We buy search equipment for the country's fire and rescue services by open tender.
Crews need a folding octocopter with a radar sensor box that finds hidden or buried people by their movement and breathing.

1. Quantity: 150 a year. Ceiling price: EUR 14,000 each, without battery and radar modules.
2. Payload: 3 kg, sensor box included, at a take-off mass of 9.5 kg.
3. Hover: 0.23 h (14 minutes) at that mass, drawing 1,500 W at most.
4. It flies on the packs we own: 22.2 V, 15 Ah, 190 x 76 x 62 mm, 1.95 kg. Their anti-spark socket takes 120 A, or 200 A at peak.
5. It stows in one piece in our vehicles' locker, 600 x 600 x 510 mm clear. One person packs it without tools, and nothing comes loose.
6. After losing one rotor it must stay under control and land.
7. It must take a level landing at three times its weight.
8. The sensor stands at least 80 mm above the ground.
9. The radar looks straight down. It also looks ahead, 20 to 35 degrees below level, in a beam no wider than 30 degrees.
10. In flight the landing gear leaves the downward radar's view free on both sides, from straight down up to level.
11. The box houses our modules:
   - transceiver: 70 x 56 x 26 mm, 6 to 8.5 GHz, 5 W;
   - processor: 66 x 76 x 14 mm plus cooling fins, 8 W;
   - camera: 36 x 24 x 18 mm, 1 W.
12. The box keeps showers and blown dust off these modules. The aircraft itself flies in dry weather.
13. A workshop can change a failed motor controller with hand tools and without soldering.

**Design reasoning**

**What 9.5 kg asks of a fixed battery**

The weight is 93 N, or 11.7 N a rotor. The pack holds 22.2 V x 15 Ah = 333 Wh. At 1,500 W that lasts 0.222 h with the pack run flat, so the hover target is already out of reach at the full power allowance. Only a lower draw can help, and that means larger rotors, less mass or a more efficient drive.

The other load cases are one rotor's full thrust, taken as 25 N, and the landing. Three times the weight on two skids is 140 N a side.

**Rotor size against locker height**

Eight arms have to shrink into 600 x 600 mm. If they swung sideways by 90 degrees in the hub's plane, the motors would still lie 415 mm from the centre, since the pivots sit at 203 mm and the arms reach 362 mm beyond them. That makes 830 mm across. So the arms fold down by 100 degrees and hang beside the legs, and both blades of each propeller lie back along the arm.

A hanging arm ends about 18 mm above the ground, and this sets the rotor. Propellers of 356 mm on a ring of 555 mm radius leave about 65 mm between neighbouring tips at the closest, which arms that flex need. Propellers of 330 mm would allow arms 34 mm shorter and save about 0.05 kg, but they would draw 1,500 W in hover where these draw 7 % less, or about 1,390 W. Propellers of 381 mm would save another 7 %. Keeping the 65 mm then needs arms 33 mm longer still and a hub as much higher. The packed height would grow from 491 to 524 mm, and the locker has 510.

**Drive and reserve**

Momentum theory asks for 11.7^1.5 / √(2 x 1.225 x 0.0995) = 81 W a rotor, or about 650 W in all. The 1,390 W therefore assumes 47 % from battery to air.

I estimate 21.7 N of thrust at 5,800 rpm for 0.5 N m, where the motor controller's limit of 22 A holds the motor. Hover then needs 0.27 N m, against the motor's rated 0.35 and peak 0.5. If one rotor fails and its opposite, which turns the same way, is shut off too, two rotors must balance the yaw of four. That caps the lift at 4 x 21.7 = 87 N, less than the weight of 93 N. So the flight controller has to be set to leave the opposite rotor partly on: with 17.6 N there, the cap is 2 x (2 x 21.7 + 17.6) = 122 N.

Hover at 9.5 kg draws 63 A through a battery plug rated at 120 A. Eight motors at 22 A draw at most 176 A, against its peak of 200 A.

Each blade turns on a 5 mm shoulder screw held in both hub and cap. A blade of about 13 g at 86 mm radius pulls some 410 N at full speed.

**An arm joint whose latch carries no thrust**

Thrust turns the arm up about its pivot with 25 N x 0.362 m = 9.1 N m. The pivot lies low, so this moment presses the root socket's end face on the hinge block. The block's upper bridge, 28 mm above the pivot, takes about 320 N. The latch lever holds only the arm's weight, tripled on landing, and a ball plunger clicks it into locked and open.

An unlatched arm should not drop on the user's hand. Four disc springs, set in two pairs, squeeze the knuckle with 940 N between the far ear and a friction plate that can't turn. With two faces, a mean radius of 3.4 mm and a friction coefficient of 0.3, that gives about 1.9 N m. The arm weighs about 0.98 N m. The same discs set singly would press with 470 N, and their 0.95 N m would let it drop. But 0.1 mm of creep in the nylon knuckle takes off about a quarter of the force, so the creep has to be tested.

**Tubes and plates**

Each aircraft has sixteen tubes and several routed plates. They are carbon-epoxy, which is stiff for its mass. In the program phenolic laminate stands for it.

The arm is 22 mm tube with a 1 mm wall. At the socket's mouth it sees 25 N x 339 mm = 8.5 N m, or 26 MPa. Of its plies 60 % lie at 45 degrees, for stiffness in twist. That leaves a modulus of about 60 GPa lengthwise, so the motor rises about 1.5 mm at full thrust. With 0.25 kg at its end the arm bends at about 41 Hz, which the flight controller's tuning must respect.

**Legs out of the radar's sight**

Fixed skids would stand in the downward radar's view from about 62 degrees off plumb. So each leg swings up by 70 degrees, which puts its skid's axis 401 mm above the ground, with the radome's face at 131.

A servo on the leg's pivot would meet 140 N x 178 mm = 25 N m on landing, and it stalls at 2.4. Instead it turns a 28 mm crank with a link to the leg. With the leg down, the crank lies nearly 5 degrees past dead centre, against a stop on the two cheeks. The link then carries 640 N, and its 3.3 mm offset only presses the crank on the stop with 2.1 N m. Springs hold it there, so the servo's supply can be cut.

The linkage is hardest on the servo at the raised end. The leg's 0.139 kg below its socket, counted wholly at the skid, asks 0.52 N m at the pivot and 0.46 at the crank. There the springs add next to nothing, but the rotors' wash on the raised skid comes on top and has to be worked out. The servo is rated at 0.8 N m. Raised legs do need its current.

The leg is 25 mm tube. Landing bends it with 22 N m at its socket, or 50 MPa. The 18 mm skid sees more: 70 N x 202 mm = 14 N m at its middle, or 66 MPa, and its rivet hole there raises that.

**Two radar views from one box**

Two flat antennas under the box look down through a nylon radome. A third one ahead, 54 mm wide, would give a beam of about 65 degrees. A dish with a 150 mm bowl gives 23 degrees at 6 GHz (70 x wavelength / diameter), so a dish faces forward, tilted 27 degrees down.

Its feed sits about 17 mm short of the focus. The path at the rim is out by 8 mm, a fifth of a wave. That keeps the stalk short but widens the beam, by how much has to be worked out. Past 30 degrees, the stalk must grow.

The processor's 8 W would heat a closed box. Its fins pass through a gasketed window in the rear wall into the open air. A roof with a foam gasket covers the wall edges, and the radome has drains.

Box and battery share a cradle on twelve rubber isolators. Should these tear, four pins with 12 mm heads catch the cradle at 8 mm holes, after 3 mm of drop.

**Processes for 150 aircraft**

Parts that come eight or sixteen to an aircraft justify moulds: sockets, pods, covers, latch levers and blades, in glass-filled nylon. They get draft, and the pivots of sockets and levers are reamed afterwards.

Brackets, hinge blocks and leg joints are milled from 6061, with inner corners that a cutter can reach. The box is folded 5052 sheet. The radome, battery nest and dish mount are needed once each and are sintered from nylon powder, which saves three moulds.

Motors, servos, flight controller, isolators and connectors are bought.

**Leads, assembly and service**

Each arm's three leads run through its tube to the hub. Bows in the hub pay out when the arm folds. Coiled slack in the tube lets the inline plug come out at the motor end. With the pod's cover off, the motor controller pulls off three pins, and its capacitor and plug follow.

Assembly starts on the lower plate with blocks, spacers and distribution board. Then come the legs, the cradle, the flight controller and the arms. The top plate closes the hub, and the latches go on. The box is wired with both sides off. Once they are on, the processor is plugged in and lowered into its window, and the box is hung from its lid.

**Check against the brief**

- Price: not costed, which must be done against the EUR 14,000 before release. Printed single parts and pieces shared by left and right serve it.
- Payload: missed by estimate, to be weighed. The budget is 4.2 kg airframe, 2.0 battery, 0.3 avionics and 3 payload, which makes 9.5. With the 1.8 kg box and cradle it is 8.3, but a part-by-part estimate comes nearer 9.1, so full payload could mean 10.3. The airframe must lose 0.8 kg, first in its milled aluminium; where has to be worked out.
- Hover: missed at 9.5 kg, where 0.23 h at 1,390 W takes 96 % of the charge and leaves the pack no reserve; would 12 minutes on 85 % do for the buyer? Until he answers, this stays open. At 8.3 kg the draw falls to about 1,135 W, and 0.23 h takes 78 % of the charge, or 90 % at 9.1 kg. At 10.3 kg it would draw about 1,570 W, over the 1,500 allowed, and need 361 Wh of the pack's 333, so the 0.8 kg must go. The 1,390 W is to be tested.
- Battery: met. Tray, nest and straps fit the pack, with 77.2 mm for its 76. The socket's 120 and 200 A face 63 A in hover and about 180 at peak, electronics included.
- Locker: met, at about 555 x 510 x 491 mm in 600 x 600 x 510, without tools. Five turns free the mast, and its thumb screw stays in its thread.
- Rotor loss: to be tested.
- Landing: to be tested. Link and leg tube are worked out, the bonded joints and the skid's rivet hole are not.
- Ground clearance: met, 131 mm against 80, and 128 if the cradle hangs on its pins.
- Radar directions: met, straight down and 27 degrees below level, where 20 to 35 are asked. Beam width: to be tested.
- Free view: met with the legs raised, their skids' axes 270 mm above the radome's face.
- Modules: met, all three are housed. The widest takes 70 mm of 83 inside.
- Showers and dust: to be tested. The hub and motors are open.
- Controller change: met, with four screws, three push-on pins and one plug. The spare must come wired, with its capacitor.

The lighter airframe isn't in the model below yet. It, the costing and the buyer's answer on hover hold up the model's release for the brief's sake. The tests of the knuckle, of a lost rotor and of the landing hold it up for safety's.

design.py (build123d, millimetres) builds the pieces and their assembly, and ends with product, the parts list, where each made piece names the folder of its shop programs. Its other words: bodies: what moves as one, the first standing still; joins: how the copies of a body hold; joints: a tree, each at 0 in the pose drawn; stops: copies that meet at the end of a range; loops: pins that close a linkage; followers: pushed along until they touch; springs: their two ends; cables: drawn only; order: each copy with the way it comes from, and how far; show: about six seconds of the product at work; yearly: how many are made in a year; spec: the ratings, loads, sizes and flows of such a product; drives: what moves each axis; tools: tool points with their payload; balances: it walks, flies, swims or balances. Part 1 of 5:

FILE: design.py
"""Folding octocopter with retracting legs and a radar sensor box. The nose points to -y, the left side to +x."""

import math

from build123d import *



def sin(degrees):
    return math.sin(math.radians(degrees))


def cos(degrees):
    return math.cos(math.radians(degrees))


def tan(degrees):
    return math.tan(math.radians(degrees))


def polar(radius, degrees):
    return Vector(radius * cos(degrees), radius * sin(degrees))


def corners(x, y):
    return [(x, y), (-x, y), (-x, -y), (x, -y)]


def bearing_of(way):
    return math.degrees(math.atan2(way.Y, way.X))


# ---- General ----
CLEAR = {2: 2.3, 2.5: 2.8, 3: 3.3, 4: 4.2}  # clearance holes by screw size
PITCH = {2: 0.4, 2.5: 0.45, 3: 0.5, 4: 0.7, 5: 0.8}  # ISO coarse threads
DRAFT = 1
BOND = 0.2  # play of a glued seat
EDGE_BREAK, LEAD_IN = 0.3, 0.5
BOARD_T = 1.6

# ---- Heights ----
DAMPER_D = 26
LEG_SPLAY = 28
LEG_REACH = 380  # leg pivot to skid axis
LEG_X = 86
LEG_Z = DAMPER_D / 2 + LEG_REACH * cos(LEG_SPLAY)
LEG_DROP = 53  # leg pivot below the hub
HUB_Z = LEG_Z + LEG_DROP  # underside of the lower plate

# ---- Hub ----
ARMS = 8
ARM_STEP = 360 / ARMS
ARM_ANGLES = [ARM_STEP * (k + 0.5) for k in range(ARMS)]
PLATE_T = 2
HUB_GAP = 36
HUB_TOP = 2 * PLATE_T + HUB_GAP
HUB_FLAT = 152  # centre to the flats between the lobes
LOBE_W = 43
LOW_LOBE_R, TOP_LOBE_R = 198, 195.5
VALLEY_FILLET, LOBE_FILLET, WINDOW_FILLET = 10, 4, 7
TOP_WINDOW = (60, 20, 128, 62)  # inner radius and width, outer radius and width
LOW_WINDOW = (72, 28, 120, 64)
GRILLE_SLOTS = [(0, 86, 20, 14), (0, 101, 20, 10), *[(s * x, y, 5, 10) for s in (1, -1) for x in (18, 27) for y in (89, 103)]]  # x, y, width, length
LOBE_HOLE_R, LOBE_HOLE_D = 177, 8
SPACER_R, SPACER_D, SPACER_THREAD = 140, 6, 9
BRACE_X, BRACE_POST, BRACE_FOOT, BRACE_T = (95, 147), 11, 10, 6  # takes each leg's moment up to the top plate
BRACE_SCREW_X = BRACE_X[1] - BRACE_POST / 2
MAIN_LEAD_D, MAIN_LEAD_X, MAIN_LEAD_GRIP = 6.5, 11, 0.6  # the battery leads, each side of the rear spacer, and their squeeze
SADDLE_W, SADDLE_H, SADDLE_CAP_H, SADDLE_BACK, SADDLE_NOSE = 52, 7, 8, 9, 3  # clamps those leads, and carries them over the plate's edge
SADDLE_FRONT, SADDLE_FLARE, SADDLE_SCREW_X, SADDLE_PILOT = HUB_FLAT - SPACER_R + SADDLE_NOSE, (3, 1.2), 20, 2.35
SIGNAL_D, CABLE_TIE, CABLE_TIE_HEAD, CABLE_TIE_Z = 2.2, (2.5, 1), (4.5, 3.5, 4.5), 20  # ties two throttle leads to each diagonal spacer

# ---- Arm hinge ----
ARM_RISE = 7
ROOT_R, ROOT_Z = 198, 27.5  # where the tube's axis meets the block, above the lower plate
KNUCKLE = Vector(2, -23)  # the pivot, along and across the tube
KNUCKLE_R = 4.5
PIVOT = Vector(0, ROOT_Z) + KNUCKLE.rotate(Axis.Z, ARM_RISE)  # the same from the block's foot
BLOCK_L, BLOCK_W, BLOCK_SLOT, BLOCK_BRIDGE = 27, 36, 22, 7
BLOCK_EAR = (4.8, 7.5, 15)  # beyond the pivot, height at its tip, height at its root
BLOCK_EAR_FILLET, BLOCK_ROOT_FILLET = 3, 5.2
BLOCK_PANELS = [[(-22, 33), (-3.5, 33), (-1, 6)], [(-24, 30), (-24, 3), (-4, 3)]]  # sunk triangles, with a rib between
BLOCK_PANEL_DEPTH, BLOCK_PANEL_FILLET = 1, 1.6
BLOCK_SCREW_X, BLOCK_SCREW_Y, BLOCK_THREAD = -7, 14.5, 8
PIVOT_SCREW, PIVOT_SEAT = (3.98, 35, 3, 4, 7, 3), -13.8  # a shoulder screw that lies in both ears; where its shoulder seats
PIVOT_SPRING = (4.2, 10, 2.55)  # disc springs under its head squeeze the knuckle with 940 N: 1.9 N m of friction, for 0.98 of the arm's weight
PIVOT_SLEEVE_D, PIVOT_SLEEVE_BORE = 6, 6.03  # slides in the near ear and passes that force to the friction plate
FRICTION_T, FRICTION_PLAY, FRICTION_NECK, FRICTION_LEG = 1, 0.3, 7, (-9, -3)  # its leg stands between lower plate and bridge, so it can't turn
FRICTION_Y, PIVOT_SPRING_Y = BLOCK_SLOT / 2 - FRICTION_PLAY - FRICTION_T, PIVOT_SEAT + PIVOT_SCREW[1] - PIVOT_SPRING[2]
PIVOT_SLEEVE_L, KNUCKLE_CORE = PIVOT_SPRING_Y - FRICTION_Y - FRICTION_T, (3.6, 3.2)  # the knuckle's hole as moulded, at its ends and its middle
SOCKET_L, SOCKET_D, SOCKET_SEAT, SOCKET_WAY = 25, 28, 2.5, 19
SOCKET_WEB, SOCKET_W, SOCKET_HEEL, SOCKET_KEEL = 4.5, 21.4, 10, 16.5
SOCKET_SOLE = 2.4  # joins the two webs at the heel, so that the folded arm bears over its whole width
TONGUE_R, TONGUE_W, TONGUE_H, TONGUE_FILLET = 17, 12, 20, 2  # its back is round about the latch's axis
TONGUE_CORE = (5, 4.5, 3.5, 15)  # width, height, depth and place of the hollow in its face
SOCKET_RIVET_X = 15
ARM_LEADS = [(3.5, -4, 3), (-3.5, -4, 3), (0, -2, 2.2)]  # plus, minus and signal in their grommet: y, z, diameter
PLATE_CORNER = Vector(LOW_LOBE_R - ROOT_R, -PLATE_T) - PIVOT  # where the heel of a folded arm rests
ARM_FOLD = round(ARM_RISE - 90 - bearing_of(PLATE_CORNER) + math.degrees(math.acos(KNUCKLE_R / PLATE_CORNER.length)) + DRAFT - 0.1, 1)

# ---- Latch ----
LATCH_X = -12  # from the block's face
LATCH_H, LATCH_HUB_D, LATCH_FLOOR, LATCH_WELL_D, LATCH_BORE, LATCH_PLATE_HOLE = 15.5, 15, 3.5, 10.8, 5.03, 5.3
LATCH_TAIL, LATCH_TAIL_W, LATCH_TAIL_Z = 28, (14, 7), 2.2
LATCH_POCKETS = [(-17, 5.5), (-23, 4)]  # x and width
LATCH_HEAD_R, LATCH_HEAD_ANGLE, LATCH_HOOK_R, LATCH_HOOK_Z, LATCH_ROOF_Z = 21.6, 32, TONGUE_R, 5.7, 10.8
LATCH_CAM = -12  # here the hook's face runs out on a tangent: it draws the tongue in by 1.6, or the arm up by 2 degrees
LATCH_SWING, PLUNGER_AT, PLUNGER_PLAY = 90, 10, 0.3  # the plunger runs in a slot of the top plate
PLUNGER_D, PLUNGER_L, PLUNGER_BALL, PLUNGER_STROKE, PLUNGER_PRELOAD = 5, 12, 3, 0.9, 0.1  # M5 ball plunger, 6 to 12 N: the lever opens at 6 N on its tail
DIMPLE_D = 2.4  # 90 degree seats in the hinge block, at locked and at open
PLUNGER_NOSE = PLUNGER_STROKE - PLUNGER_PRELOAD - DIMPLE_D / 2 + PLUNGER_BALL / 2 * (1 / sin(45) - 1)  # above the block
LATCH_WASHER, LATCH_SCREW = (5.3, 10, 0.5), (4.98, 8, 4, 5, 9, 4)  # shoulder, thread and head: diameter and length of each
LATCH_SINK = LATCH_SCREW[1] - PLATE_T - LATCH_FLOOR - LATCH_WASHER[2]  # the shoulder stands in the block, so the thread isn't bent

# ---- Arm and pod ----
ARM_D, ARM_WALL = 22, 1
MOTOR_AT = 364  # along the tube, from the block
MOTOR_LEAN = 3  # sideways, by turns
RIVET_HOLE = 3.1  # the pod's rivet lies on top of the arm
POD_D, POD_WALL, POD_DECK, POD_CEILING, POD_SKIRT = 54, 2, 4, 0.8, -1.5
SLEEVE_D, SLEEVE_MOUTH, SLEEVE_SEAT, SLEEVE_END, POD_RIVET_X = 25.4, -47, -26, -24, -37
POD_WAY_END = -22.5  # under the ceiling the tube's bore runs on into the pod, and lets the capacitor and the plugs through
POD_FLARE, POD_GUSSET = (-44, 11.5), (-46, 5)  # where the deck's blend and the two gussets on it leave the sleeve
POD_HOLLOW = [(-33, 8.6), (-25.5, 8.6), (-22.5, 14.2)]
POD_RIB_TOP, POD_RIB_KNEES, POD_RIB_END = 12.4, (-18, -10, 2), 12  # the gussets run out as a low collar
POD_COLLAR_D, POD_COLLAR_TOP, POD_SEAT_PLAY, BELL_GAP = 52, 8.6, 0.2, 1.4  # it centres the motor's base and ends under the bell; the gussets stand clear of the bell
LIMITER_D, LIMITER_FLANGE = 5, (8, 0.5)  # brass sleeves take the motor screws' preload past the nylon
POD_POST_R, POD_POST_ANGLE, POD_POST_D, POD_POST_Z, POD_PILOT = 24.2, 38, 4.8, -3, 1.9
POD_POSTS = corners(POD_POST_R * cos(POD_POST_ANGLE), POD_POST_R * sin(POD_POST_ANGLE))
POD_SHAFT_HOLE = 9
PHASE_R, PHASE_ANGLE, PHASE_SLOT, PHASE_LEAD_D = 17, 16, 5.4, 2.3
PHASE_PADS = [polar(PHASE_R, s * PHASE_ANGLE) for s in (-1, 0, 1)]
BULLET_D, BULLET_TIP, BULLET_CUP = 2, -6.5, (2.8, 0.5, POD_DECK)  # the phase leads end in 2 mm bullet pins; the cup's diameter, foot and top
BULLET_SOCKET, BULLET_HOLE = (3, -7, -0.5), 3.1  # their sockets pass through the controller
CARRIER_W, CARRIER_TOP = 4.7, 7  # holds the three pins in a window of the motor's base
COVER_RIM, COVER_DOME, COVER_WALL, COVER_BOSS, COVER_TAB = 4.4, 2.5, 1.5, 3.4, (10, 6)
ARM_TUBE_L = MOTOR_AT + SLEEVE_SEAT - SOCKET_SEAT
ESC_D, ESC_EAR_D, ESC_HOLE = 45, 5.4, 2.4
ESC_FEED = (-17.5, 4.8)  # supply pads, each side of the signal pad
BULK_D, BULK_L, BULK_END, BULK_Z, BULK_PADS = 10, 16, -37, -3.5, (-20.6, 2.5)  # the controller's capacitor lies in the tube's end
ARM_LEAD_D, INLINE_PLUG, INLINE_NOSE, INLINE_X, INLINE_Z = 3, (13, 14.5, 5.4), 5, -79, -2.2  # XT30 (2+2): each half, and where the two meet in the tube
BED_T, BED_XS, BED_GRIP, BED_SLOT_L = 3, (-49, -73), 0.5, 17  # foam beds for the capacitor and for those plugs
BED_LEADS = [(7, INLINE_Z), (-7, INLINE_Z), (0, 2.7)]  # plus, minus and signal beside the capacitor: y, z
SLACK_X, SLACK_R, SLACK_PITCH, SLACK_TURNS = 45, 6.5, 30, 5.5  # the arm's leads lie coiled in the tube: 100 mm of slack draws the plugs out of the pod
SINK_SIZE, SINK_T, SINK_SLITS, SINK_SLIT = (22, 36), 1.2, 5, (2, 9)

# ---- Motor 4114 ----
MOTOR_D, MOTOR_H, MOTOR_BASE_D, MOTOR_BASE_T, MOTOR_LID_T = 46, 27, 44, 5, 3.5
MOTOR_PCD, MOTOR_PROP_PCD, MOTOR_SHAFT = 25, 12, 4
STATOR_D, STATOR_H, STATOR_Z, STATOR_SLOTS, COIL_END = 41, 14, 7.5, 24, 1.5
MOTOR_POST_D, MOTOR_POST_H, MOTOR_WINDOW = 14, 22, 5
MOTOR_BEARING = (4, 9, 4)  # 684
MOTOR_HOLES = corners(MOTOR_PCD / 2 * cos(45), MOTOR_PCD / 2 * sin(45))

# ---- Propeller ----
PROP_D, PROP_PITCH = 356, 192  # 14 x 7.5 inch: 21.7 N at 5,800 rpm, for 0.5 N m and 22 A, where the speed controller's limit holds the motor
BLADE_AT = 21
BLADE_L = PROP_D / 2 - BLADE_AT
BLADE_ROOT_D, BLADE_ROOT_T, BLADE_TANG, BLADE_HOLE = 16, 4, 11, 5.15
BLADE_SECTIONS = [  # x, chord, lead of the mid-chord, share of the full twist, thickness, edge
    (BLADE_TANG, 15, 0, 0, 3.8, 3.4), (24, 22, 0, 0.37, 3.5, 1.8), (40, 34, -1, 0.74, 3, 1), (58, 40, -2, 0.92, 2.6, 0.9), (82, 38, -2, 1, 2.3, 0.9),
    (104, 34, -2, 1, 2, 0.9), (126, 28, -2, 1, 1.8, 0.9), (144, 23, -2, 1, 1.6, 0.9), (BLADE_L, 14, -3, 1, 1.3, 0.9)]
AIRFOIL = [(0, 0), (0.1, 0.66), (0.3, 1), (0.6, 0.74), (1, 0)]  # share of the chord from the nose, share of the thickness
BLADE_WASHER, BLADE_SCREW, BLADE_CAP_BORE = (5.3, 10, 0.5), (4.98, 8, 4, 4, 9, 3), 5.03  # its shoulder bears the blade's 410 N in hub and cap
PROP_HUB_T, PROP_CAP_T, PROP_WAIST, PROP_END_D, PROP_BOSS_D = 5.5, 2, 20, 13, 19
PROP_GAP = BLADE_ROOT_T + 2 * BLADE_WASHER[2]
BLADE_SINK = BLADE_SCREW[1] - PROP_GAP - PROP_CAP_T
BLADE_SWING = round(180 - math.degrees(math.asin((PROP_BOSS_D + BLADE_ROOT_D) / 2 / BLADE_AT)), 1)  # each way, until its shank meets the hub's boss
ROTOR_POSE = [-48, 34, 20, -43, 19, -44, -47, -70]

# ---- Retract: x outward and y up from the leg pivot, z fore and aft ----
LEG_LIFT = 70
LINK_AT, LINK_L, CRANK_L = 45, 64.5, 28
CRANK_AXIS = Vector(74, 36)


def knee(lift):
    """The link's pin on the leg and its pin on the crank, with the leg raised so far. Down, the knee lies past centre."""
    pin = polar(LINK_AT, LEG_SPLAY + lift - 90)
    span = pin - CRANK_AXIS
    spread = math.degrees(math.acos((CRANK_L**2 + span.length**2 - LINK_L**2) / (2 * CRANK_L * span.length)))
    return pin, CRANK_AXIS + polar(CRANK_L, bearing_of(span) + (spread if lift else -spread))


LEG_PIN, KNEE_PIN = knee(0)
CRANK_ANGLE = bearing_of(KNEE_PIN - CRANK_AXIS)
LINK_ANGLE = bearing_of(KNEE_PIN - LEG_PIN)
CRANK_STROKE = round(bearing_of(knee(LEG_LIFT)[1] - CRANK_AXIS) - CRANK_ANGLE)
PIN_D, PIN_TIGHT, PIN_FREE = 4, 3.98, 4.03
CRANK_R, CRANK_W, CRANK_GAP = 5, 65.6, 50.6
CRANK_WAIST, CRANK_SCOOP_R = 3, 8  # lets the lock spring pass when the leg is up
SHAFT_D, SHAFT_PLAY, SHAFT_HEAD_D, SHAFT_HEAD_L, SHAFT_PIN = 6, 0.05, 10, 5.5, 2
SHAFT_GRIP, IDLER_L, IDLER_GRIP, CRANK_BORE, CRANK_BORE_L = 13, 16, 10, 5.98, 15  # the stubs at the crank's two ends
SHAFT_PIN_Z = (CRANK_W - SHAFT_GRIP) / 2 - 1.5
BUSH = (6.04, 8, 4, 12, 1)  # bore, seat, length, flange, its thickness
LINK_W, LINK_T, LINK_GAP, LINK_BAR_AT, LINK_BAR_D, LINK_SPIGOT = 9, 4, 42, 51, 5, 3
LINK_BAR_L, LINK_SPIGOT_D, LINK_GROOVE = LINK_GAP + 2 * LINK_T - 0.4, LINK_SPIGOT + 0.03, (3.4, 2)  # the groove takes the springs' hooks
BRACKET_GAP, BRACKET_WALL, BRACKET_BAND, BRACKET_DECK = 68, 4, 5, 2.5
BRACKET_OUT = BRACKET_GAP / 2 + BRACKET_WALL
BRACKET_EYE, BRACKET_EYE_D, BRACKET_EYE_BORE, BRACKET_EYE_OUT = (17, 41), 22, 12, 50
BRACKET_END, BRACKET_BAND_Y = 100, 42
BRACKET_FRONT = [(20, 44), (72, 21), (81, 21)]  # lower edges of the two walls
BRACKET_REAR = [(20, 33), (35, 25), (81, 21), (94, 26)]
BRACKET_BAR = (6, 8)  # across the outer end
BRACKET_WINDOWS = [(29, 32, 42), (75, 26, 50)]  # x, length, width
BRACKET_HOLE, CHEEK_HOLE = (77, 26), (49, 23)  # plain holes in the front wall and in each cheek
CUTTER_FILLET = 3.2
CHEEK_T, CHEEK_GAP, CHEEK_SCREWS, CHEEK_THREAD = 5, 54, (14, 44), 8
CHEEK_TOP = LEG_DROP - BRACKET_DECK
CHEEK_STOP = [CRANK_AXIS + polar(t, CRANK_ANGLE) + polar(CRANK_R + 0.02, CRANK_ANGLE - 90) for t in (31, 12)]  # the crank's rest
CHEEK_OUTLINE = [(-8, -2), (-4, -7), (33, -7), *[(p.X, p.Y) for p in CHEEK_STOP], (50, CHEEK_TOP), (-12, CHEEK_TOP), (-8, 24)]
CHEEK_TIE, TIE_GROOVE, LEG_PIVOT_BORE = (31, 31), (4, 2), 5.03
LEG_WASHER, LEG_PIVOT_SCREW, LEG_PLAY = (5.3, 10, 1), (4.98, 10, 4, 8, 9, 4), 0.15
LEG_D, LEG_WALL, LEG_TOP = 25, 1, 24  # the tube starts so far below the pivot
LEG_SOCKET_D, LEG_SOCKET_END, LEG_SOCKET_MOUTH, LEG_SOCKET_T, LEG_SOCKET_HEAD = 30, 22, 52, 11, 7
LEG_SOCKET_W = CHEEK_GAP - 2 * (LEG_WASHER[2] + LEG_PLAY)
LEG_PIVOT_SINK = LEG_PIVOT_SCREW[1] - CHEEK_T - LEG_WASHER[2] - 2 * LEG_PLAY  # of each shoulder in the socket
LEG_WING_W, LEG_SOCKET_THREAD = LINK_GAP - 0.6, 10
LEG_RIVET_AT, LEG_PIN_HOLE = 35, 5  # a rivet sets the tube in its socket while the bond cures; the pin passes clear through the tube
COLLAR_AT, COLLAR_D, COLLAR_T, COLLAR_EYE, COLLAR_EARS, COLLAR_SLIT = 150, 31, 6, 19, 11, 3
SPRING_D, SPRING_WIRE, SPRING_FREE, SPRING_COILS, SPRING_TENSION = 3.2, 0.25, 45, 180, 0.1  # 0.8 N with its initial tension: takes the play out of the leg's pin
LOCK_D, LOCK_WIRE, LOCK_FREE, LOCK_COILS, LOCK_TENSION = 8, 0.7, 22.4, 32, 1.5  # 2.5 N with its initial tension: keeps the knee past centre without power
SERVO_CASE, SERVO_AXIS, SERVO_UP, SERVO_DOWN = (40.4, 20), 10.1, 10, 15.4  # low-profile hobby servo with the standard mounting
SERVO_EARS, SERVO_EAR_T, SERVO_HOLE_PITCH, SERVO_TIP = 54.5, 2.5, (49.5, 10), 15.4
SPLINE_D, SPLINE_ROOT, SPLINE_TEETH, SPLINE_L = 5.9, 5.4, 25, 3.4  # 25T servo spline
SERVO_MID = SERVO_AXIS - SERVO_CASE[0] / 2
SERVO_HOLES = [(SERVO_MID + x, y) for x, y in corners(SERVO_HOLE_PITCH[0] / 2, SERVO_HOLE_PITCH[1] / 2)]
SERVO_OUT = BRACKET_OUT + 0.3 + SHAFT_HEAD_L - SPLINE_L + SERVO_TIP  # its ears' underside
SERVO_POST = (7.6, 18)

# ---- Skids ----
SKID_D, SKID_WALL, SKID_L = 18, 1, 424
TEE_D, TEE_TOP, TEE_WAIST, TEE_SEAT, TEE_RING_D, TEE_W, TEE_RIVET_Z = 30, 42, 17, 19, 22, 20, 26
PRINT_PLAY = 0.4
LEG_TUBE_L = LEG_REACH - LEG_TOP - TEE_SEAT
DAMPER_L, DAMPER_BAND, DAMPER_END_D, DAMPER_FLOOR, DAMPER_GRIP = 28, 14, 22.5, 4, 0.5

# ---- Payload cradle ----
RAIL_D, RAIL_WALL, RING_D = 12, 1, 17
TOP_RAIL_X, TOP_RAIL_DROP, TOP_RAIL_L = 74, 9, 184
RAIL_X, RAIL_Z, RAIL_L = 68, HUB_Z - 85, 298
SLIT = 1.6  # of each clamp
HANGER_Y, HANGER_T, HANGER_X, HANGER_H, HANGER_JAW, HANGER_PINCH = 80, 10, (-18, 12), 62, 5, -13
HANGER_SCREWS, LAMP_AT, LAMP_D = (-11, 4), (-2, -42), 5
HANGER_WINDOW, HANGER_WEB = (-3, -22, 18, 20), 2
FOOT_T, FOOT_OUTLINE = 3, [(56, 72), (56, 88), (82, 108), (92, 108), (113, 82), (113, 66), (84, 66), (78, 72)]
ISOLATORS, ISOLATOR_D, ISOLATOR_H = [(92, 73), (106, 76), (89, 100)], 10, 15
DAMPER_PLATE_OUTLINE = [(77.5, 52), (77.5, 122), (86, 122), (113, 86), (113, 66), (100, 52)]
DROP_PIN_AT, DROP_PIN, DROP_PIN_HOLE = (95, 87), (3.98, 20, 3, 3, 12, 2), 8  # its head hangs 3 under the damper plate, and catches the cradle if isolators tear
CLAMP_YS, CLAMP_T, CLAMP_SCREW, CLAMP_LUG = (58, 116), 7, 13.5, (17.5, -4, 6)  # lug: reach, underside, top
BEAM_Y, BEAM_T, BEAM_H, BEAM_LUG, BEAM_PINCH = 45, 8, 8.5, (12, 19), 13.5
LID_SCREW_X, TRAY_SCREW_X = 34, 46
BRIDGE_Y, BRIDGE_T, BRIDGE_BLOCK, BRIDGE_BAR = 142, 8, (17, 30), 5
AERIAL_DROP, AERIAL_STUB, AERIAL_OUT, AERIAL_ELBOW = 14, 5, 6, (9, 5, 14)  # under the rails' ends; the elbow's diameter, top and foot
TRAY_SIZE, TRAY_Y, STRAP_Y, STRAP = (104, 200), 25, 88, (20, 1.2)
TRAY_WINDOWS = [(-48, 24), (14, 30), (58, 24), (110, 14)]
BATTERY, BATTERY_PAD_T = (76, 190, 62), 1.5
BATTERY_NOSE, BATTERY_TAIL = TRAY_Y - BATTERY[1] / 2, TRAY_Y + BATTERY[1] / 2
NEST_L, NEST_WALL, NEST_PLAY, NEST_FOOT, NEST_WINDOW = 34, 2.2, 0.6, (12, 14, 3), (58, 22, 46)  # takes the battery's nose; the window's width, height and middle
NEST_X, TAIL_STRAP_Z = BATTERY[0] / 2 + NEST_PLAY + NEST_WALL, 20  # the tail strap draws the battery into the nest
MAIN_PLUG, MAIN_PLUG_Z = (34, 26, 16), 40

# ---- Hub electronics ----
PDB_D, PDB_T, PDB_LIFT, PDB_SCREW_R, PDB_POST = 120, 2, 5, 50, 10
PDB_SCREWS = corners(PDB_SCREW_R * cos(45), PDB_SCREW_R * sin(45))
PDB_MAIN = (6, 14)  # the battery leads' pads
PDB_AUX_R, SERIAL_PAD = 58, (8.5, -56)  # mouths of the three fused outlets; the payload's serial pair
XH_PITCH, XH_HEIGHT, XH_DEPTH = 2.5, 3.2, 7  # JST XH: pitch; the leads above the board, and within the socket's mouth
XT60, XT60_R, XT60_PLUG_L, XT60_PINS = (16, 15.6, 8.2), 53, 14, 7.2
XT60_PIN_R, XT60_HOLE = 45.5, 2.7
SHELF_D, SHELF_T, CONTROLLER, CONTROLLER_PAD_T = 110, 1.5, (54, 54, 13), 2
PORTS, PORT_DEPTH, SIGNAL_PLUG, BUS_PLUG = (-15, -5, 5, 15), 4, (3, 4.2, 5), (3, 4.2, 8.8)  # four sockets on each side of the controller; JST GH plugs of three and six pins
PORT_PLAY, CATCH_T, CATCH_BARB = 0.1, 0.5, (-1.5, 1.3, 0.4, 2)  # a plug's latch; its barb's place, length, height and width
GPS_PORT, LINK_PORT, LAMP_PORT, POWER_PORT = BUS_PORTS = (270, -5), (180, 5), (180, -5), (90, 5)  # side and place of the six-pin sockets
SIGNAL_PORTS = [(side, y) for side in range(0, 360, 90) for y in PORTS if (side, y) not in (*BUS_PORTS, (90, -5))]
RETRACT_BOARD, RETRACT_BOARD_X, RETRACT_BOARD_SCREW = (46, 46), 104, 14
RETRACT_INLET, RETRACT_SIGNAL_Y, SERVO_HEADER = -22, -10.5, (16, 12)  # where the leads land
POWER_MODULE, POWER_MODULE_X = (40, 28, 11), -104
RADIO, RADIO_X = (28, 44, 12), 38

# ---- Mast ----
MAST_D, PUCK_D, PUCK_H, PUCK_Z = 5, 55, 12, HUB_Z + 242
MAST_BASE, MAST_CHEEK, MAST_SCREW_Y = (16, 70, 4), 9, 31  # the screws' heads lie clear of the flight controller
MAST_KNUCKLE, MAST_KNUCKLE_L, MAST_GRIP, MAST_PLAY = 8, 30, 11, 0.1
MAST_PIVOT_SCREW, MAST_LOCK_Z, MAST_LOCK_HOLE, MAST_LOCK_L, MAST_LOCK_TURNS = (3.98, 8, 3, 4, 7, 3), 10, 3.1, 6, 5  # the thumb screw's tip bolts the knuckle upright
SEAT_D, SEAT_T, SEAT_CUP_D, SEAT_CUP_L = 44, 1.5, 8, 15
MAST_PIVOT = MAST_BASE[2] + MAST_KNUCKLE / 2 + 0.03
MAST_FOOT_Z = HUB_Z + HUB_TOP + MAST_PIVOT - MAST_KNUCKLE / 2 + MAST_KNUCKLE_L - MAST_GRIP
MAST_L = round(PUCK_Z - SEAT_CUP_L + MAST_GRIP - MAST_FOOT_Z)

# ---- Sensor box ----
BOX_W, BOX_L, BOX_H, SHEET_T, BEND_R = 86, 252, 165, 1.2, 1.5
BEND = BEND_R + SHEET_T
BOX_LAP, BOX_PLAY, BOX_SCREW_IN = 15, 0.2, 9  # the sides and the lid lap the end walls
GROUND_T, GROUND_LIP, ANTENNA_PLATE_T = 2, 6, 2.5
TUB_W, TUB_L = BOX_W - 2 * (SHEET_T + BOX_PLAY), BOX_L - 2 * (SHEET_T + BOX_PLAY)
ROOF_EAVE, ROOF_GAP, ROOF_GASKET_T, ROOF_GASKET_LAP = 1.5, 1.4, 2, 1.2  # the roof laps all walls, and squeezes a closed-cell gasket on their edges
TUB_H, TUB_WALL_W = BOX_H - GROUND_T - SHEET_T - ROOF_GAP, TUB_W - 2 * BEND_R
LID_PLAY, LID_RELIEF, LID_H = 0.25, 3, 16.5  # all round in the tub; its side flanges end short of the corners
LID_W, LID_L = BOX_W - 2 * (SHEET_T + LID_PLAY), TUB_L - 2 * (SHEET_T + LID_PLAY)
SEAM_Z, SEAM = 77, (0.4, 0.3)  # along each side: height, width and depth
BOX_SCREW_X = BOX_W / 2 - BOX_SCREW_IN
GROUND_Z = RAIL_Z - BOX_H
FLOOR_Z = GROUND_Z + GROUND_T + SHEET_T
CLINCH_HOLE, BOX_HOLE, GX_HOLE, GX_Z = 4.2, 3.8, 12.2, 109  # M3 clinch nut and its screw; GX12 panel socket in the front wall, behind the dish
NECK, NECK_SCREWS = 10, corners(30, 20)
NECK_SEAL, NECK_SEAL_W, NECK_SEAL_T, NECK_SEAL_SINK = (52, 80), 8, 14, 2.3  # closed-cell foam round the lens and both antenna leads
COAX_HOLE, COAX_Y, LENS_HOLE, CAMERA_SCREW_X = 6, 26, 15, 14
TRANSCEIVER, TRANSCEIVER_Y, TRANSCEIVER_SCREWS = (70, 56, 26), -72, corners(28, 21)
PAYLOAD_BOARD, PAYLOAD_BOARD_Y, PAYLOAD_BOARD_SCREWS = (66, 76), 76, corners(27, 32)
PROCESSOR, PROCESSOR_Z, PROCESSOR_SCREWS = (66, 76, 14), 65, corners(20, 33)  # on the rear wall
PROCESSOR_BOSS, PROCESSOR_GASKET_T, PROCESSOR_PORTS = (6, 1), 1.5, (-10, 0, 10)  # its bosses set the gasket's squeeze; its sockets face up
FINS, FIN_T, FIN_COUNT, FIN_PLAY = (44, 54, 12), 1.2, 7, 0.5
SMA_PORTS, SMA_STUD = (-16, 0, 16), (18, 6.35, 6)  # on the transceiver: x; y, diameter, length
SMA_NUT, SMA_PLUG_L, SMA_PITCH = (8, 8), 16, 0.706  # SMA, 1/4-36: the nut's flats and height, the plug's length
CARD_INSET, CARD_SOCKET_X, CARD_OUTLET_Y = 1, 14, 26  # the payload board's sockets
RADOME, RADOME_H, RADOME_WALL, RADOME_FILLET, RADOME_SEAT = (120, 210), 8, 1.6, 4, 3.5
RADOME_SCREWS = [((RADOME[0] / 2 - 4.5) * cos(15 + 30 * k), (RADOME[1] / 2 - 4.5) * sin(15 + 30 * k)) for k in range(12)]
RADOME_HOLE = 3.1  # ISO 273 coarse for M2.5, which takes up the print's scatter
RADOME_DRAIN = 2  # at the floor, on all four sides
WINDOW, WINDOW_T, WINDOW_LAP = (36, 66), 1, 3
ANTENNA, ANTENNA_Y, ANTENNA_JACK = (54, 56, 3.5), 50, 2  # its MMCX jack stands up into the plate
DISH_Y, DISH_Z, DISH_TILT = -168, HUB_Z - 195, 27
DISH_D, DISH_BOWL_D, DISH_HUB_D, DISH_DEPTH, DISH_T = 165, 150, 38, 20, 1.5
RIM_T, RIM_BORE, RIM_PCD, RIM_SCREWS, RIM_START = 3, 151.5, 158, 12, 15
DISH_DRAIN_PCD, DISH_DRAIN_D, DISH_VENTS = 84, 1.5, [(21, 267), (21, 303), (35, 285)]  # radius and angle
FEED_D, FEED_BORE, FEED_L, FEED_FLANGE_D, FEED_FLANGE_T, FEED_PCD, FEED_SCREWS = 13, 10, 35, 28, 2, 21, 6
SUB_D, SUB_T, SUB_CHAMFER, SUB_DIMPLE_D, SUB_DIMPLE = 44, 6, 1, 26, 1.5
SUB_NECK, SUB_STEM, SUB_STEM_D, SUB_WAY = 8, 10, FEED_BORE - BOND, 5.5  # a coaxial lead runs up the stalk
LAUNCHER_T, LAUNCHER_PIP, MMCX_JACK, MMCX_PLUG = 2.5, (4, 0.6), (4.5, 4), (3, 4, 8)  # the feed antenna in the head
SUB_FLOOR = SUB_T - SUB_DIMPLE - LAUNCHER_T
MOUNT_W, MOUNT_FOOT, MOUNT_SCREWS = 36, (40, 88), [(x, z) for x in (-12, 12) for z in (50, 80)]  # heights above the tub's underside
MOUNT_WAY_Z, MOUNT_WAY_D, MOUNT_BORE, MOUNT_PILOTS = 75, 12, 8, (1.75, 2.35)

LOW = (Align.CENTER, Align.CENTER, Align.MIN)
HIGH = (Align.CENTER, Align.CENTER, Align.MAX)
CUT = Mode.SUBTRACT


# ======== Sketches that several pieces share ========
def rounded_outline(points, radius):
    with BuildSketch() as outline:
        with BuildLine():
            Polyline(*points, close=True)
        make_face()
        fillet(outline.vertices(), radius)
    return outline.sketch


def inner_corners(outline):
    """The sharp corners of an outline that a cutter can't reach."""
    face = outline.face()
    inside = lambda v: sum(face.is_inside(Vector(v) + polar(0.1, a)) for a in range(3, 360, 10))
    return [v for v in outline.vertices() if inside(v) > 19]


def star(lobe_r):
    half = LOBE_W / 2
    root = (HUB_FLAT - half * sin(ARM_STEP / 2)) / cos(ARM_STEP / 2)
    lobe = [(root, -half), (lobe_r, -half), (lobe_r, half), (root, half)]
    with BuildSketch() as outline:
        Polygon(*[Vector(p).rotate(Axis.Z, a) for a in ARM_ANGLES for p in lobe], align=None)
        fillet([v for v in outline.vertices() if Vector(v).length < lobe_r], VALLEY_FILLET)
        fillet([v for v in outline.vertices() if Vector(v).length > lobe_r], LOBE_FILLET)
    return outline.sketch


def hub_window(inner, inner_w, outer, outer_w):
    return rounded_outline([(inner, -inner_w / 2), (outer, -outer_w / 2), (outer, outer_w / 2), (inner, inner_w / 2)], WINDOW_FILLET)


def on_arms(*points):
    return [Vector(p).rotate(Axis.Z, a) for a in ARM_ANGLES for p in points]


def spline_points(tight=0):
    return [polar(((SPLINE_ROOT if k % 2 else SPLINE_D) + tight) / 2, 180 * k / SPLINE_TEETH) for k in range(2 * SPLINE_TEETH)]


def spline_outline(tight=0):
    with BuildSketch() as teeth:
        Polygon(*spline_points(tight), align=None)
    return teeth.sketch


def lozenge(waist_d, end_d, end_at):
    """A circle and a smaller one on each side of it, joined by their tangents."""
    lean = math.degrees(math.acos((waist_d - end_d) / 2 / end_at))
    waist, end = polar(waist_d / 2, lean), Vector(end_at, 0) + polar(end_d / 2, lean)
    with BuildSketch() as outline:
        Circle(waist_d / 2)
        for s in (1, -1):
            Polygon(*[(s * p.X, s * y * p.Y) for p, y in ((waist, -1), (end, -1), (end, 1), (waist, 1))], align=None)
            with Locations((s * end_at, 0)):
                Circle(end_d / 2)
    return outline.sketch


def prop_plate_outline():
    return lozenge(PROP_WAIST, PROP_END_D, BLADE_AT)


def phase_slot(width):
    with BuildSketch() as slot:
        SlotArc(Edge.make_circle(PHASE_R, start_angle=-PHASE_ANGLE, end_angle=PHASE_ANGLE), width)
    return slot.sketch


def lead_ins(d, points, *levels):
    """What a countersink takes from the mouths of bores along z, in the faces at these levels."""
    with BuildPart() as cones:
        with Locations(*[Vector(p) + (0, 0, z) for p in points for z in levels]):
            Cone(d / 2 + EDGE_BREAK, d / 2 - EDGE_BREAK, 2 * EDGE_BREAK, align=LOW)
            Cone(d / 2 - EDGE_BREAK, d / 2 + EDGE_BREAK, 2 * EDGE_BREAK, align=HIGH)
    return cones.part


def tube(d, wall, length, holes=()):
    """A length of tube along z. holes: (z, angle, diameter, through both walls)."""
    with BuildPart() as part:
        Cylinder(d / 2, length, align=LOW)
        Cylinder(d / 2 - wall, length, align=LOW, mode=CUT)
        for z, angle, size, both in holes:
            with BuildSketch(Plane((0, 0, z), z_dir=polar(1, angle))):
                Circle(size / 2)
            extrude(amount=d, both=both, mode=CUT)
    return part.part


# ======== Hub ========
BLOCK_SCREWS = [(ROOT_R + BLOCK_SCREW_X, s * BLOCK_SCREW_Y) for s in (1, -1)]
SPACERS = [polar(SPACER_R, ARM_STEP * k) for k in range(ARMS)]
CHEEK_HOLES = [p for x in CHEEK_SCREWS for p in corners(LEG_X + x, (CHEEK_GAP + CHEEK_T) / 2)]
RETRACT_BOARD_HOLES = [(RETRACT_BOARD_X, s * RETRACT_BOARD_SCREW) for s in (1, -1)]
BRACE_HOLES = corners(BRACE_SCREW_X, (CHEEK_GAP + CHEEK_T) / 2)
DIMPLES = [Vector(LATCH_X, 0) + polar(PLUNGER_AT, 180 + a) for a in (0, LATCH_SWING)]
MAST_HOLES = [(0, s * MAST_SCREW_Y) for s in (1, -1)]
SADDLE_HOLES = [(s * SADDLE_SCREW_X, SPACER_R) for s in (1, -1)]


def make_lower_plate():
    with BuildPart() as plate:
        with BuildSketch():
            add(star(LOW_LOBE_R))
            with PolarLocations(0, 4, 45):
                add(hub_window(*LOW_WINDOW), mode=CUT)
            for x, y, width, length in GRILLE_SLOTS:
                with Locations((x, y), (x, -y)):
                    RectangleRounded(width, length, 2, mode=CUT)
            with Locations(*on_arms((LOBE_HOLE_R, 0))):
                Circle(LOBE_HOLE_D / 2, mode=CUT)
            with Locations(*on_arms(*BLOCK_SCREWS), *SPACERS, *PDB_SCREWS, *RETRACT_BOARD_HOLES, *SADDLE_HOLES):
                Circle(CLEAR[3] / 2, mode=CUT)
            with Locations(*CHEEK_HOLES):
                Circle(CLEAR[2.5] / 2, mode=CUT)
        extrude(amount=PLATE_T)
    return plate.part


def make_top_plate():
    short = math.degrees((PLUNGER_PLAY - 0.06) / PLUNGER_AT)
    with BuildSketch() as latch_slot:  # ends the latch's swing
        SlotArc(Edge.make_circle(PLUNGER_AT, start_angle=180 + short, end_angle=180 + LATCH_SWING - short), PLUNGER_D + 2 * PLUNGER_PLAY)
        Circle(LATCH_PLATE_HOLE / 2)
    with BuildPart() as plate:
        with BuildSketch():
            add(star(TOP_LOBE_R))
            with PolarLocations(0, ARMS):
                add(hub_window(*TOP_WINDOW), mode=CUT)
            with PolarLocations(ROOT_R + LATCH_X, ARMS, ARM_ANGLES[0]):
                add(latch_slot.sketch, mode=CUT)
            with Locations(*on_arms(*BLOCK_SCREWS), *SPACERS, *BRACE_HOLES, *MAST_HOLES):
                Circle(CLEAR[3] / 2, mode=CUT)
        extrude(amount=PLATE_T)
    return plate.part


def make_hinge_block():
    face = lambda z: ((ROOT_Z - z) * tan(ARM_RISE), z)  # the stop for the arm's thrust
    tip = PIVOT.X + BLOCK_EAR[0]
    with BuildPart() as block:
        with BuildSketch(Plane.XZ) as side:
            Polygon((-BLOCK_L, 0), (tip, 0), (tip, BLOCK_EAR[1]), face(BLOCK_EAR[2]), face(HUB_GAP), (-BLOCK_L, HUB_GAP), align=None)
            fillet(side.vertices().group_by(Axis.X)[-1], BLOCK_EAR_FILLET)
            fillet(inner_corners(side), BLOCK_ROOT_FILLET)
        extrude(amount=BLOCK_W / 2, both=True)
        Box(4 * BLOCK_L, BLOCK_SLOT, HUB_GAP - BLOCK_BRIDGE, align=LOW, mode=CUT)
        with BuildSketch(Plane.XZ.offset(BLOCK_W / 2), Plane.XZ.offset(-BLOCK_W / 2)):
            for panel in BLOCK_PANELS:
                add(rounded_outline(panel, BLOCK_PANEL_FILLET))
        extrude(amount=BLOCK_PANEL_DEPTH, both=True, mode=CUT)
        for way, size in ((1, 3), (-1, PIN_D)):  # the pivot screw's thread, and its shoulder
            with BuildSketch(Plane.XZ.offset(-PIVOT_SEAT)):
                with Locations(PIVOT):
                    Circle(size / 2)
            extrude(amount=way * BLOCK_W, mode=CUT)
        with Locations((PIVOT.X, BLOCK_W / 2, PIVOT.Y)):
            Cylinder(PIVOT_SLEEVE_BORE / 2, BLOCK_W, rotation=(90, 0, 0), mode=CUT)
        with Locations(*[(BLOCK_SCREW_X, s * BLOCK_SCREW_Y, z) for s in (1, -1) for z in (0, HUB_GAP)]):
            Cylinder(3 / 2, 2 * BLOCK_THREAD, mode=CUT)
        with Locations((LATCH_X, 0, HUB_GAP)):
            CounterBoreHole(4 / 2, 5 / 2, LATCH_SINK)
        with Locations(*[(p.X, p.Y, HUB_GAP) for p in DIMPLES]):
            Cone(0, DIMPLE_D / 2, DIMPLE_D / 2, align=HIGH, mode=CUT)
    return block.part


def make_friction_plate():
    """Lies in the block's slot, beside the knuckle. x is outward and y up."""
    inner, outer = FRICTION_LEG
    foot, top, low, high = FRICTION_PLAY, HUB_GAP - BLOCK_BRIDGE - FRICTION_PLAY, PIVOT.Y - FRICTION_NECK / 2, PIVOT.Y + FRICTION_NECK / 2
    with BuildPart() as plate:
        with BuildSketch():
            add(rounded_outline([(inner, foot), (outer, foot), (outer, low), (PIVOT.X, low), (PIVOT.X, high), (outer, high), (outer, top), (inner, top)], 0.5))
            with Locations(PIVOT):
                Circle(KNUCKLE_R)
                Circle(CLEAR[4] / 2, mode=CUT)
        extrude(amount=FRICTION_T / 2, both=True)
    return plate.part


def make_pivot_sleeve():
    with BuildPart() as sleeve:
        Cylinder(PIVOT_SLEEVE_D / 2, PIVOT_SLEEVE_L, align=LOW)
        chamfer(sleeve.edges().filter_by(GeomType.CIRCLE), EDGE_BREAK)
        Hole(PIN_FREE / 2)
    return sleeve.part


def saddle_half(height, screw_hole):
    """Stands round the rear spacer, with the face that meets the other half on z = 0. The leads' grooves flare at both ends."""
    r, (long, wide) = (MAIN_LEAD_D - MAIN_LEAD_GRIP) / 2, SADDLE_FLARE
    with BuildPart() as groove:
        with BuildSketch():
            Polygon((0, -SADDLE_BACK), (r + wide, -SADDLE_BACK), (r, long - SADDLE_BACK), (r, SADDLE_FRONT - long), (r + wide, SADDLE_FRONT), (0, SADDLE_FRONT), align=None)
        revolve(axis=Axis.Y)
    with BuildPart() as half:
        with BuildSketch():
            with Locations((0, -SADDLE_BACK)):
                RectangleRounded(SADDLE_W, SADDLE_BACK + SADDLE_FRONT, SADDLE_NOSE - 1, align=(Align.CENTER, Align.MIN))
            Circle((SPACER_D + PRINT_PLAY) / 2, mode=CUT)
            with Locations((SADDLE_SCREW_X, 0), (-SADDLE_SCREW_X, 0)):
                Circle(screw_hole / 2, mode=CUT)
        extrude(amount=height)
        with Locations((MAIN_LEAD_X, 0), (-MAIN_LEAD_X, 0)):
            add(groove.part, mode=CUT)
    return half.part


def make_lead_saddle():
    half = saddle_half(-SADDLE_H, CLEAR[3] + 0.1)
    with BuildPart() as saddle:
        add(half)
        with Locations((0, SADDLE_FRONT, -SADDLE_H)):  # a lip covers the plate's edge
            Box(SADDLE_W - 2 * SADDLE_NOSE, SADDLE_NOSE - PRINT_PLAY, PLATE_T, align=(Align.CENTER, Align.MAX, Align.MAX))
        fillet(saddle.edges().filter_by(Axis.X).group_by(Axis.Z)[0].sort_by(Axis.Y)[-1], 1.5)
    return saddle.part


def make_lead_clamp():
    return saddle_half(SADDLE_CAP_H, SADDLE_PILOT)


def make_gear_brace():
    """Its foot is screwed down with a pivot cheek, and its post to the top plate. x is outward and y up."""
    inner, outer = BRACE_X
    with BuildPart() as brace:
        with BuildSketch() as outline:
            Polygon((inner, 0), (outer, 0), (outer, HUB_GAP), (outer - BRACE_POST, HUB_GAP), (outer - BRACE_POST, BRACE_FOOT), (inner, BRACE_FOOT), align=None)
            fillet(inner_corners(outline), CUTTER_FILLET)
        extrude(amount=BRACE_T / 2, both=True)
        with Locations(*[(LEG_X + x, 0) for x in CHEEK_SCREWS]):
            Cylinder(CLEAR[2.5] / 2, 2 * BRACE_FOOT, rotation=(90, 0, 0), mode=CUT)
        with Locations((BRACE_SCREW_X, HUB_GAP)):
            Cylinder(3 / 2, 2 * SPACER_THREAD, rotation=(90, 0, 0), mode=CUT)
    return brace.part


def make_hub_spacer():
    with BuildPart() as spacer:
        Cylinder(SPACER_D / 2, HUB_GAP, align=LOW)
        chamfer(spacer.edges().filter_by(GeomType.CIRCLE), EDGE_BREAK)
        with Locations((0, 0, 0), (0, 0, HUB_GAP)):
            Cylinder(3 / 2, 2 * SPACER_THREAD, mode=CUT)
    return spacer.part


def latch_hollows():
    """The well for the screw and the pockets in the tail."""
    with BuildPart() as hollows:
        with BuildSketch(Plane.XY.offset(LATCH_H)):
            Circle(LATCH_WELL_D / 2)
        extrude(amount=LATCH_FLOOR - LATCH_H, taper=DRAFT)
        for x, width in LATCH_POCKETS:
            with BuildSketch(Plane.XY.offset(LATCH_H)):
                with Locations((x, 0)):
                    RectangleRounded(4.2, width, 1)
            extrude(amount=LATCH_TAIL_Z + 2 - LATCH_H, taper=DRAFT)
    return hollows.part

def make_latch_lever(drilled=True):
    root, tip = LATCH_TAIL_W
    lean = lambda z: (LATCH_H - z) * tan(DRAFT)
    with BuildPart() as head:
        with BuildSketch(Plane.XZ):
            Polygon((0, LATCH_ROOF_Z), (LATCH_HOOK_R - 0.05, LATCH_ROOF_Z), (LATCH_HOOK_R + 0.05, LATCH_HOOK_Z), (LATCH_HEAD_R - lean(LATCH_HOOK_Z), LATCH_HOOK_Z), (LATCH_HEAD_R, LATCH_H), (0, LATCH_H), align=None)
        revolve(axis=Axis.Z)
        with BuildSketch(Plane.XY.offset(LATCH_HOOK_Z)):  # the cam
            start = polar(LATCH_HOOK_R + 0.03, LATCH_CAM)
            Polygon(polar(LATCH_HUB_D / 2, LATCH_CAM - 45), start + polar(LATCH_HUB_D, LATCH_CAM - 90), start, polar(LATCH_HUB_D / 2, LATCH_CAM), align=None)
        extrude(amount=LATCH_ROOF_Z - LATCH_HOOK_Z, taper=DRAFT, mode=CUT)
        with BuildSketch(Plane.XY.offset(LATCH_H)):  # the flanks
            edge, past = polar(LATCH_HEAD_R, LATCH_HEAD_ANGLE), LATCH_HEAD_R + 2
            flank = lambda x: root / 2 + (edge.Y - root / 2) * x / edge.X
            Polygon((0, -flank(0)), (past, -flank(past)), (past, flank(past)), (0, flank(0)), align=None)
        extrude(amount=-LATCH_H, taper=DRAFT, mode=Mode.INTERSECT)
    with BuildPart() as lever:
        Cone(LATCH_HUB_D / 2 - lean(0), LATCH_HUB_D / 2, LATCH_H, align=LOW)
        add(head.part)
        with BuildSketch(Plane.XY.offset(LATCH_H)) as tail:
            Polygon((0, root / 2), (-LATCH_TAIL, tip / 2), (-LATCH_TAIL, -tip / 2), (0, -root / 2), align=None)
            fillet(tail.vertices().group_by(Axis.X)[0], 2.5)
        extrude(amount=LATCH_TAIL_Z - LATCH_H, taper=DRAFT)
        add(latch_hollows(), mode=CUT)
        for x, finished, cored in ((0, LATCH_BORE, 4.6), (-PLUNGER_AT, PLUNGER_D, 4)):
            with Locations((x, 0)):
                if drilled:
                    Cylinder(finished / 2, LATCH_H, align=LOW, mode=CUT)
                else:
                    Cone(cored / 2, cored / 2 - lean(0), LATCH_H, align=LOW, mode=CUT)
    return lever.part


# ======== Arm ========
def tongue_core():
    width, height, depth, z = TONGUE_CORE
    with BuildPart() as core:
        with BuildSketch(Plane.YZ):
            with Locations((0, z)):
                RectangleRounded(width, height, 1)
        extrude(amount=depth, taper=DRAFT)
    return core.part


def friction_seat(depth):
    """The flat on the knuckle's near side, on which the friction plate bears."""
    with BuildPart() as seat:
        with BuildSketch(Plane.XZ.offset(-FRICTION_Y)):
            with Locations((SOCKET_HEEL - 1, KNUCKLE.Y + KNUCKLE_R + 2 * FRICTION_PLAY)):
                RectangleRounded(SOCKET_HEEL + KNUCKLE_R, 3 * KNUCKLE_R, 2, align=(Align.MAX, Align.MAX))
        extrude(amount=-depth, taper=-3 * DRAFT)
    return seat.part


def knuckle_core(side):
    """One of the two pins that core the knuckle."""
    end, middle = KNUCKLE_CORE
    with BuildPart() as pin:
        with Locations((KNUCKLE.X, 0, KNUCKLE.Y)):
            Cone(middle / 2, end / 2, BLOCK_SLOT / 2, rotation=(-90 * side, 0, 0), align=LOW)
    return pin.part


def make_root_socket(drilled=True):
    """The tube's axis is x. The end face at x = 0 bears on the hinge block."""
    run = SOCKET_L - KNUCKLE.X
    lean, foot = run * tan(DRAFT), KNUCKLE.Y - KNUCKLE_R
    bore, outer = (ARM_D + BOND) / 2, SOCKET_D / 2
    half, inner = SOCKET_W / 2, SOCKET_W / 2 - SOCKET_WEB
    with BuildPart() as webs:
        with BuildSketch(Plane.XZ):
            Polygon((0, -1), (0, KNUCKLE.Y), (KNUCKLE.X, foot), (SOCKET_HEEL, foot + (SOCKET_HEEL - KNUCKLE.X) * tan(DRAFT)), (SOCKET_L, -SOCKET_KEEL), (SOCKET_L, -1), align=None)
            with Locations(KNUCKLE):
                Circle(KNUCKLE_R)
        extrude(amount=half, both=True)
        with BuildSketch():
            for s in (1, -1):
                plan = [(-KNUCKLE_R, inner + 0.12), (KNUCKLE.X, inner), (SOCKET_L, inner + lean), (SOCKET_L, half - lean), (KNUCKLE.X, half), (-KNUCKLE_R, half - 0.12)]
                Polygon(*[(x, s * y) for x, y in plan][::s], align=None)
        extrude(amount=2 * foot, mode=Mode.INTERSECT)
    with BuildPart() as tongue:
        for reach in (TONGUE_R, -KNUCKLE.X):
            with BuildSketch(Plane.YZ.offset(KNUCKLE.X)):
                RectangleRounded(TONGUE_W, TONGUE_H, 1, align=(Align.CENTER, Align.MIN))
            extrude(amount=reach, taper=DRAFT)
        with BuildSketch(Plane(Rot(0, ARM_RISE, 0) * Pos(LATCH_X, 0, 0))) as back:  # its round corners ride on the latch's cam
            Circle(TONGUE_R)
            Rectangle(TONGUE_R + 1, TONGUE_W + 0.4, align=(Align.MIN, Align.CENTER), mode=Mode.INTERSECT)
            fillet([v for v in back.vertices() if v.X > 1 and abs(v.Y) > 1], TONGUE_FILLET)
        extrude(amount=2 * TONGUE_H, both=True, mode=Mode.INTERSECT)
    with BuildPart() as socket:
        with BuildSketch():
            Polygon((0, 0), (SOCKET_L, 0), (SOCKET_L, outer - lean), (KNUCKLE.X, outer), (0, outer), align=None)
        revolve(axis=Axis.X)
        add(webs.part)
        with BuildSketch(Plane.XZ):  # keel between the webs
            Polygon((0, -1), (0, 1.4 - SOCKET_KEEL), (KNUCKLE.X, 1.4 - SOCKET_KEEL), (SOCKET_L, 1.4 + lean - SOCKET_KEEL), (SOCKET_L, -1), align=None)
            rise = (SOCKET_HEEL - KNUCKLE.X) * tan(DRAFT)  # and the sole under the heel
            Polygon((KNUCKLE.X, foot), (SOCKET_HEEL, foot + rise), (SOCKET_HEEL, foot + SOCKET_SOLE - rise), (KNUCKLE.X, foot + SOCKET_SOLE), align=None)
        extrude(amount=inner + 1, both=True)
        with Locations((KNUCKLE.X, FRICTION_Y, KNUCKLE.Y)):  # the knuckle is one barrel, from the friction plate to the far ear
            Cylinder(KNUCKLE_R, FRICTION_Y + BLOCK_SLOT / 2, rotation=(90, 0, 0), align=LOW)
        add(friction_seat(2 * FRICTION_T), mode=CUT)
        add(tongue.part)
        add(tongue_core(), mode=CUT)
        with BuildSketch():
            Polygon((0, 0), (SOCKET_L, 0), (SOCKET_L, bore + 0.7), (SOCKET_L - 0.5, bore + 0.2), (SOCKET_SEAT, bore), (SOCKET_SEAT, SOCKET_WAY / 2), (0, SOCKET_WAY / 2), align=None)
        revolve(axis=Axis.X, mode=CUT)
        if drilled:
            with Locations((KNUCKLE.X, 0, KNUCKLE.Y)):
                Cylinder(PIN_FREE / 2, SOCKET_D, rotation=(90, 0, 0), mode=CUT)
            with Locations((SOCKET_RIVET_X, 0, 0)):
                Cylinder(RIVET_HOLE / 2, SOCKET_D, rotation=(90, 0, 0), mode=CUT)
        else:
            add([knuckle_core(1), knuckle_core(-1)], mode=CUT)
    return socket.part


def arm_tube_holes(hand):
    """The rivets at the two ends set the motor's sideways lean."""
    return [(SOCKET_RIVET_X - SOCKET_SEAT, 90, RIVET_HOLE, True), (MOTOR_AT + POD_RIVET_X - SOCKET_SEAT, hand * MOTOR_LEAN, RIVET_HOLE, False)]


def make_arm_tube_ccw():
    return tube(ARM_D, ARM_WALL, ARM_TUBE_L, arm_tube_holes(1))


def make_arm_tube_cw():
    return tube(ARM_D, ARM_WALL, ARM_TUBE_L, arm_tube_holes(-1))


def pod_bore():
    """The tube's seat and the cable window behind it."""
    bore = (ARM_D + BOND) / 2
    with BuildPart() as room:
        with BuildSketch():
            Polygon((SLEEVE_MOUTH, 0), (SLEEVE_SEAT, 0), (SLEEVE_SEAT, bore), (SLEEVE_MOUTH + 0.4, bore + 0.2), (SLEEVE_MOUTH, bore + 0.6), align=None)
        revolve(axis=Axis.X)
        with BuildSketch(Plane.YZ.offset(SLEEVE_SEAT)):
            Circle(ARM_D / 2 - ARM_WALL + 0.1)
            with Locations((0, POD_CEILING)):
                Rectangle(ARM_D, ARM_D, align=(Align.CENTER, Align.MAX), mode=Mode.INTERSECT)
        extrude(amount=POD_WAY_END - SLEEVE_SEAT)
    return room.part


def teardrop(radius, x, y):
    """A circle, drawn out along its tangents to the points (x, y) and (x, -y)."""
    touch = polar(radius, bearing_of(Vector(x, y)) - math.degrees(math.acos(radius / math.hypot(x, y))))
    with BuildSketch() as outline:
        Circle(radius)
        Polygon((x, y), (x, -y), (touch.X, -touch.Y), touch, align=None)
    return outline.sketch


def pod_gussets():
    """Two webs from the top of the sleeve, which run out as a collar round the motor's base."""
    rise, (high, low, level) = POD_RIB_TOP - POD_DECK, POD_RIB_KNEES
    with BuildPart() as gussets:
        with BuildSketch(Plane.XY.offset(POD_DECK)):
            add(teardrop(POD_COLLAR_D / 2, *POD_GUSSET))
        extrude(amount=rise, taper=DRAFT)
        for r, z in ((MOTOR_BASE_D / 2 + POD_SEAT_PLAY, POD_DECK), (MOTOR_D / 2 + BELL_GAP, POD_COLLAR_TOP)):
            with Locations((0, 0, z)):
                Cone(r, r + rise * tan(DRAFT), rise, align=LOW, mode=CUT)
        with BuildSketch(Plane.XZ):
            Polygon((POD_GUSSET[0], POD_DECK), (POD_RIB_END, POD_DECK), (POD_RIB_END - 0.1, POD_DECK + 1), (level, POD_COLLAR_TOP), (low, POD_COLLAR_TOP), (high, POD_RIB_TOP), (POD_GUSSET[0], POD_RIB_TOP), align=None)
        extrude(amount=POD_D, both=True, mode=Mode.INTERSECT)
        with BuildSketch(Plane.XY.offset(POD_RIB_TOP)):  # hollow between web, collar and sleeve
            for s in (1, -1):
                add(rounded_outline([(x, s * y) for x, y in POD_HOLLOW][::s], 0.6))
        extrude(amount=-rise, taper=DRAFT, mode=CUT)
    return gussets.part


def make_motor_pod(drilled=True):
    """The motor's axis is z; the tube comes in along x."""
    with BuildPart() as sleeve:
        with Locations((SLEEVE_MOUTH, 0, 0)):
            Cylinder(SLEEVE_D / 2, SLEEVE_END - SLEEVE_MOUTH + 1, rotation=(0, 90, 0), align=LOW)
        with BuildSketch(Plane.XZ):
            Polygon((SLEEVE_END, 0), (SLEEVE_END - SLEEVE_D * tan(DRAFT), -SLEEVE_D), (0, -SLEEVE_D), (0, SLEEVE_D), (SLEEVE_END - SLEEVE_D * tan(DRAFT), SLEEVE_D), align=None)
        extrude(amount=SLEEVE_D, both=True, mode=CUT)
    with BuildPart() as pod:
        with Locations((0, 0, POD_SKIRT)):
            Cylinder(POD_D / 2, POD_DECK - POD_SKIRT, align=LOW)
        with BuildSketch():
            add(teardrop(POD_D / 2, *POD_FLARE))
        extrude(amount=POD_DECK)
        add(pod_gussets())
        with Locations((0, 0, POD_SKIRT)):
            Cylinder(POD_D / 2 - POD_WALL, POD_CEILING - POD_SKIRT, align=LOW, mode=CUT)
        add(sleeve.part)
        with Locations(*[(x, y, POD_POST_Z) for x, y in POD_POSTS]):
            Cone(POD_POST_D / 2, POD_POST_D / 2 + 0.08, POD_CEILING - POD_POST_Z + 0.5, align=LOW)
            Cylinder(POD_PILOT / 2, POD_DECK - POD_POST_Z - 0.9, align=LOW, mode=CUT)
        add(pod_bore(), mode=CUT)
        with BuildSketch(Plane.XY.offset(POD_CEILING)):
            Circle(POD_SHAFT_HOLE / 2)
            with Locations(*MOTOR_HOLES):  # four M3 on a 25 mm circle
                Circle(LIMITER_D / 2)
            add(phase_slot(PHASE_SLOT))
        extrude(amount=POD_DECK, mode=CUT)
        if drilled:
            with Locations((POD_RIVET_X, 0, 0)):
                Cylinder(RIVET_HOLE / 2, SLEEVE_D, align=LOW, mode=CUT)
    return pod.part
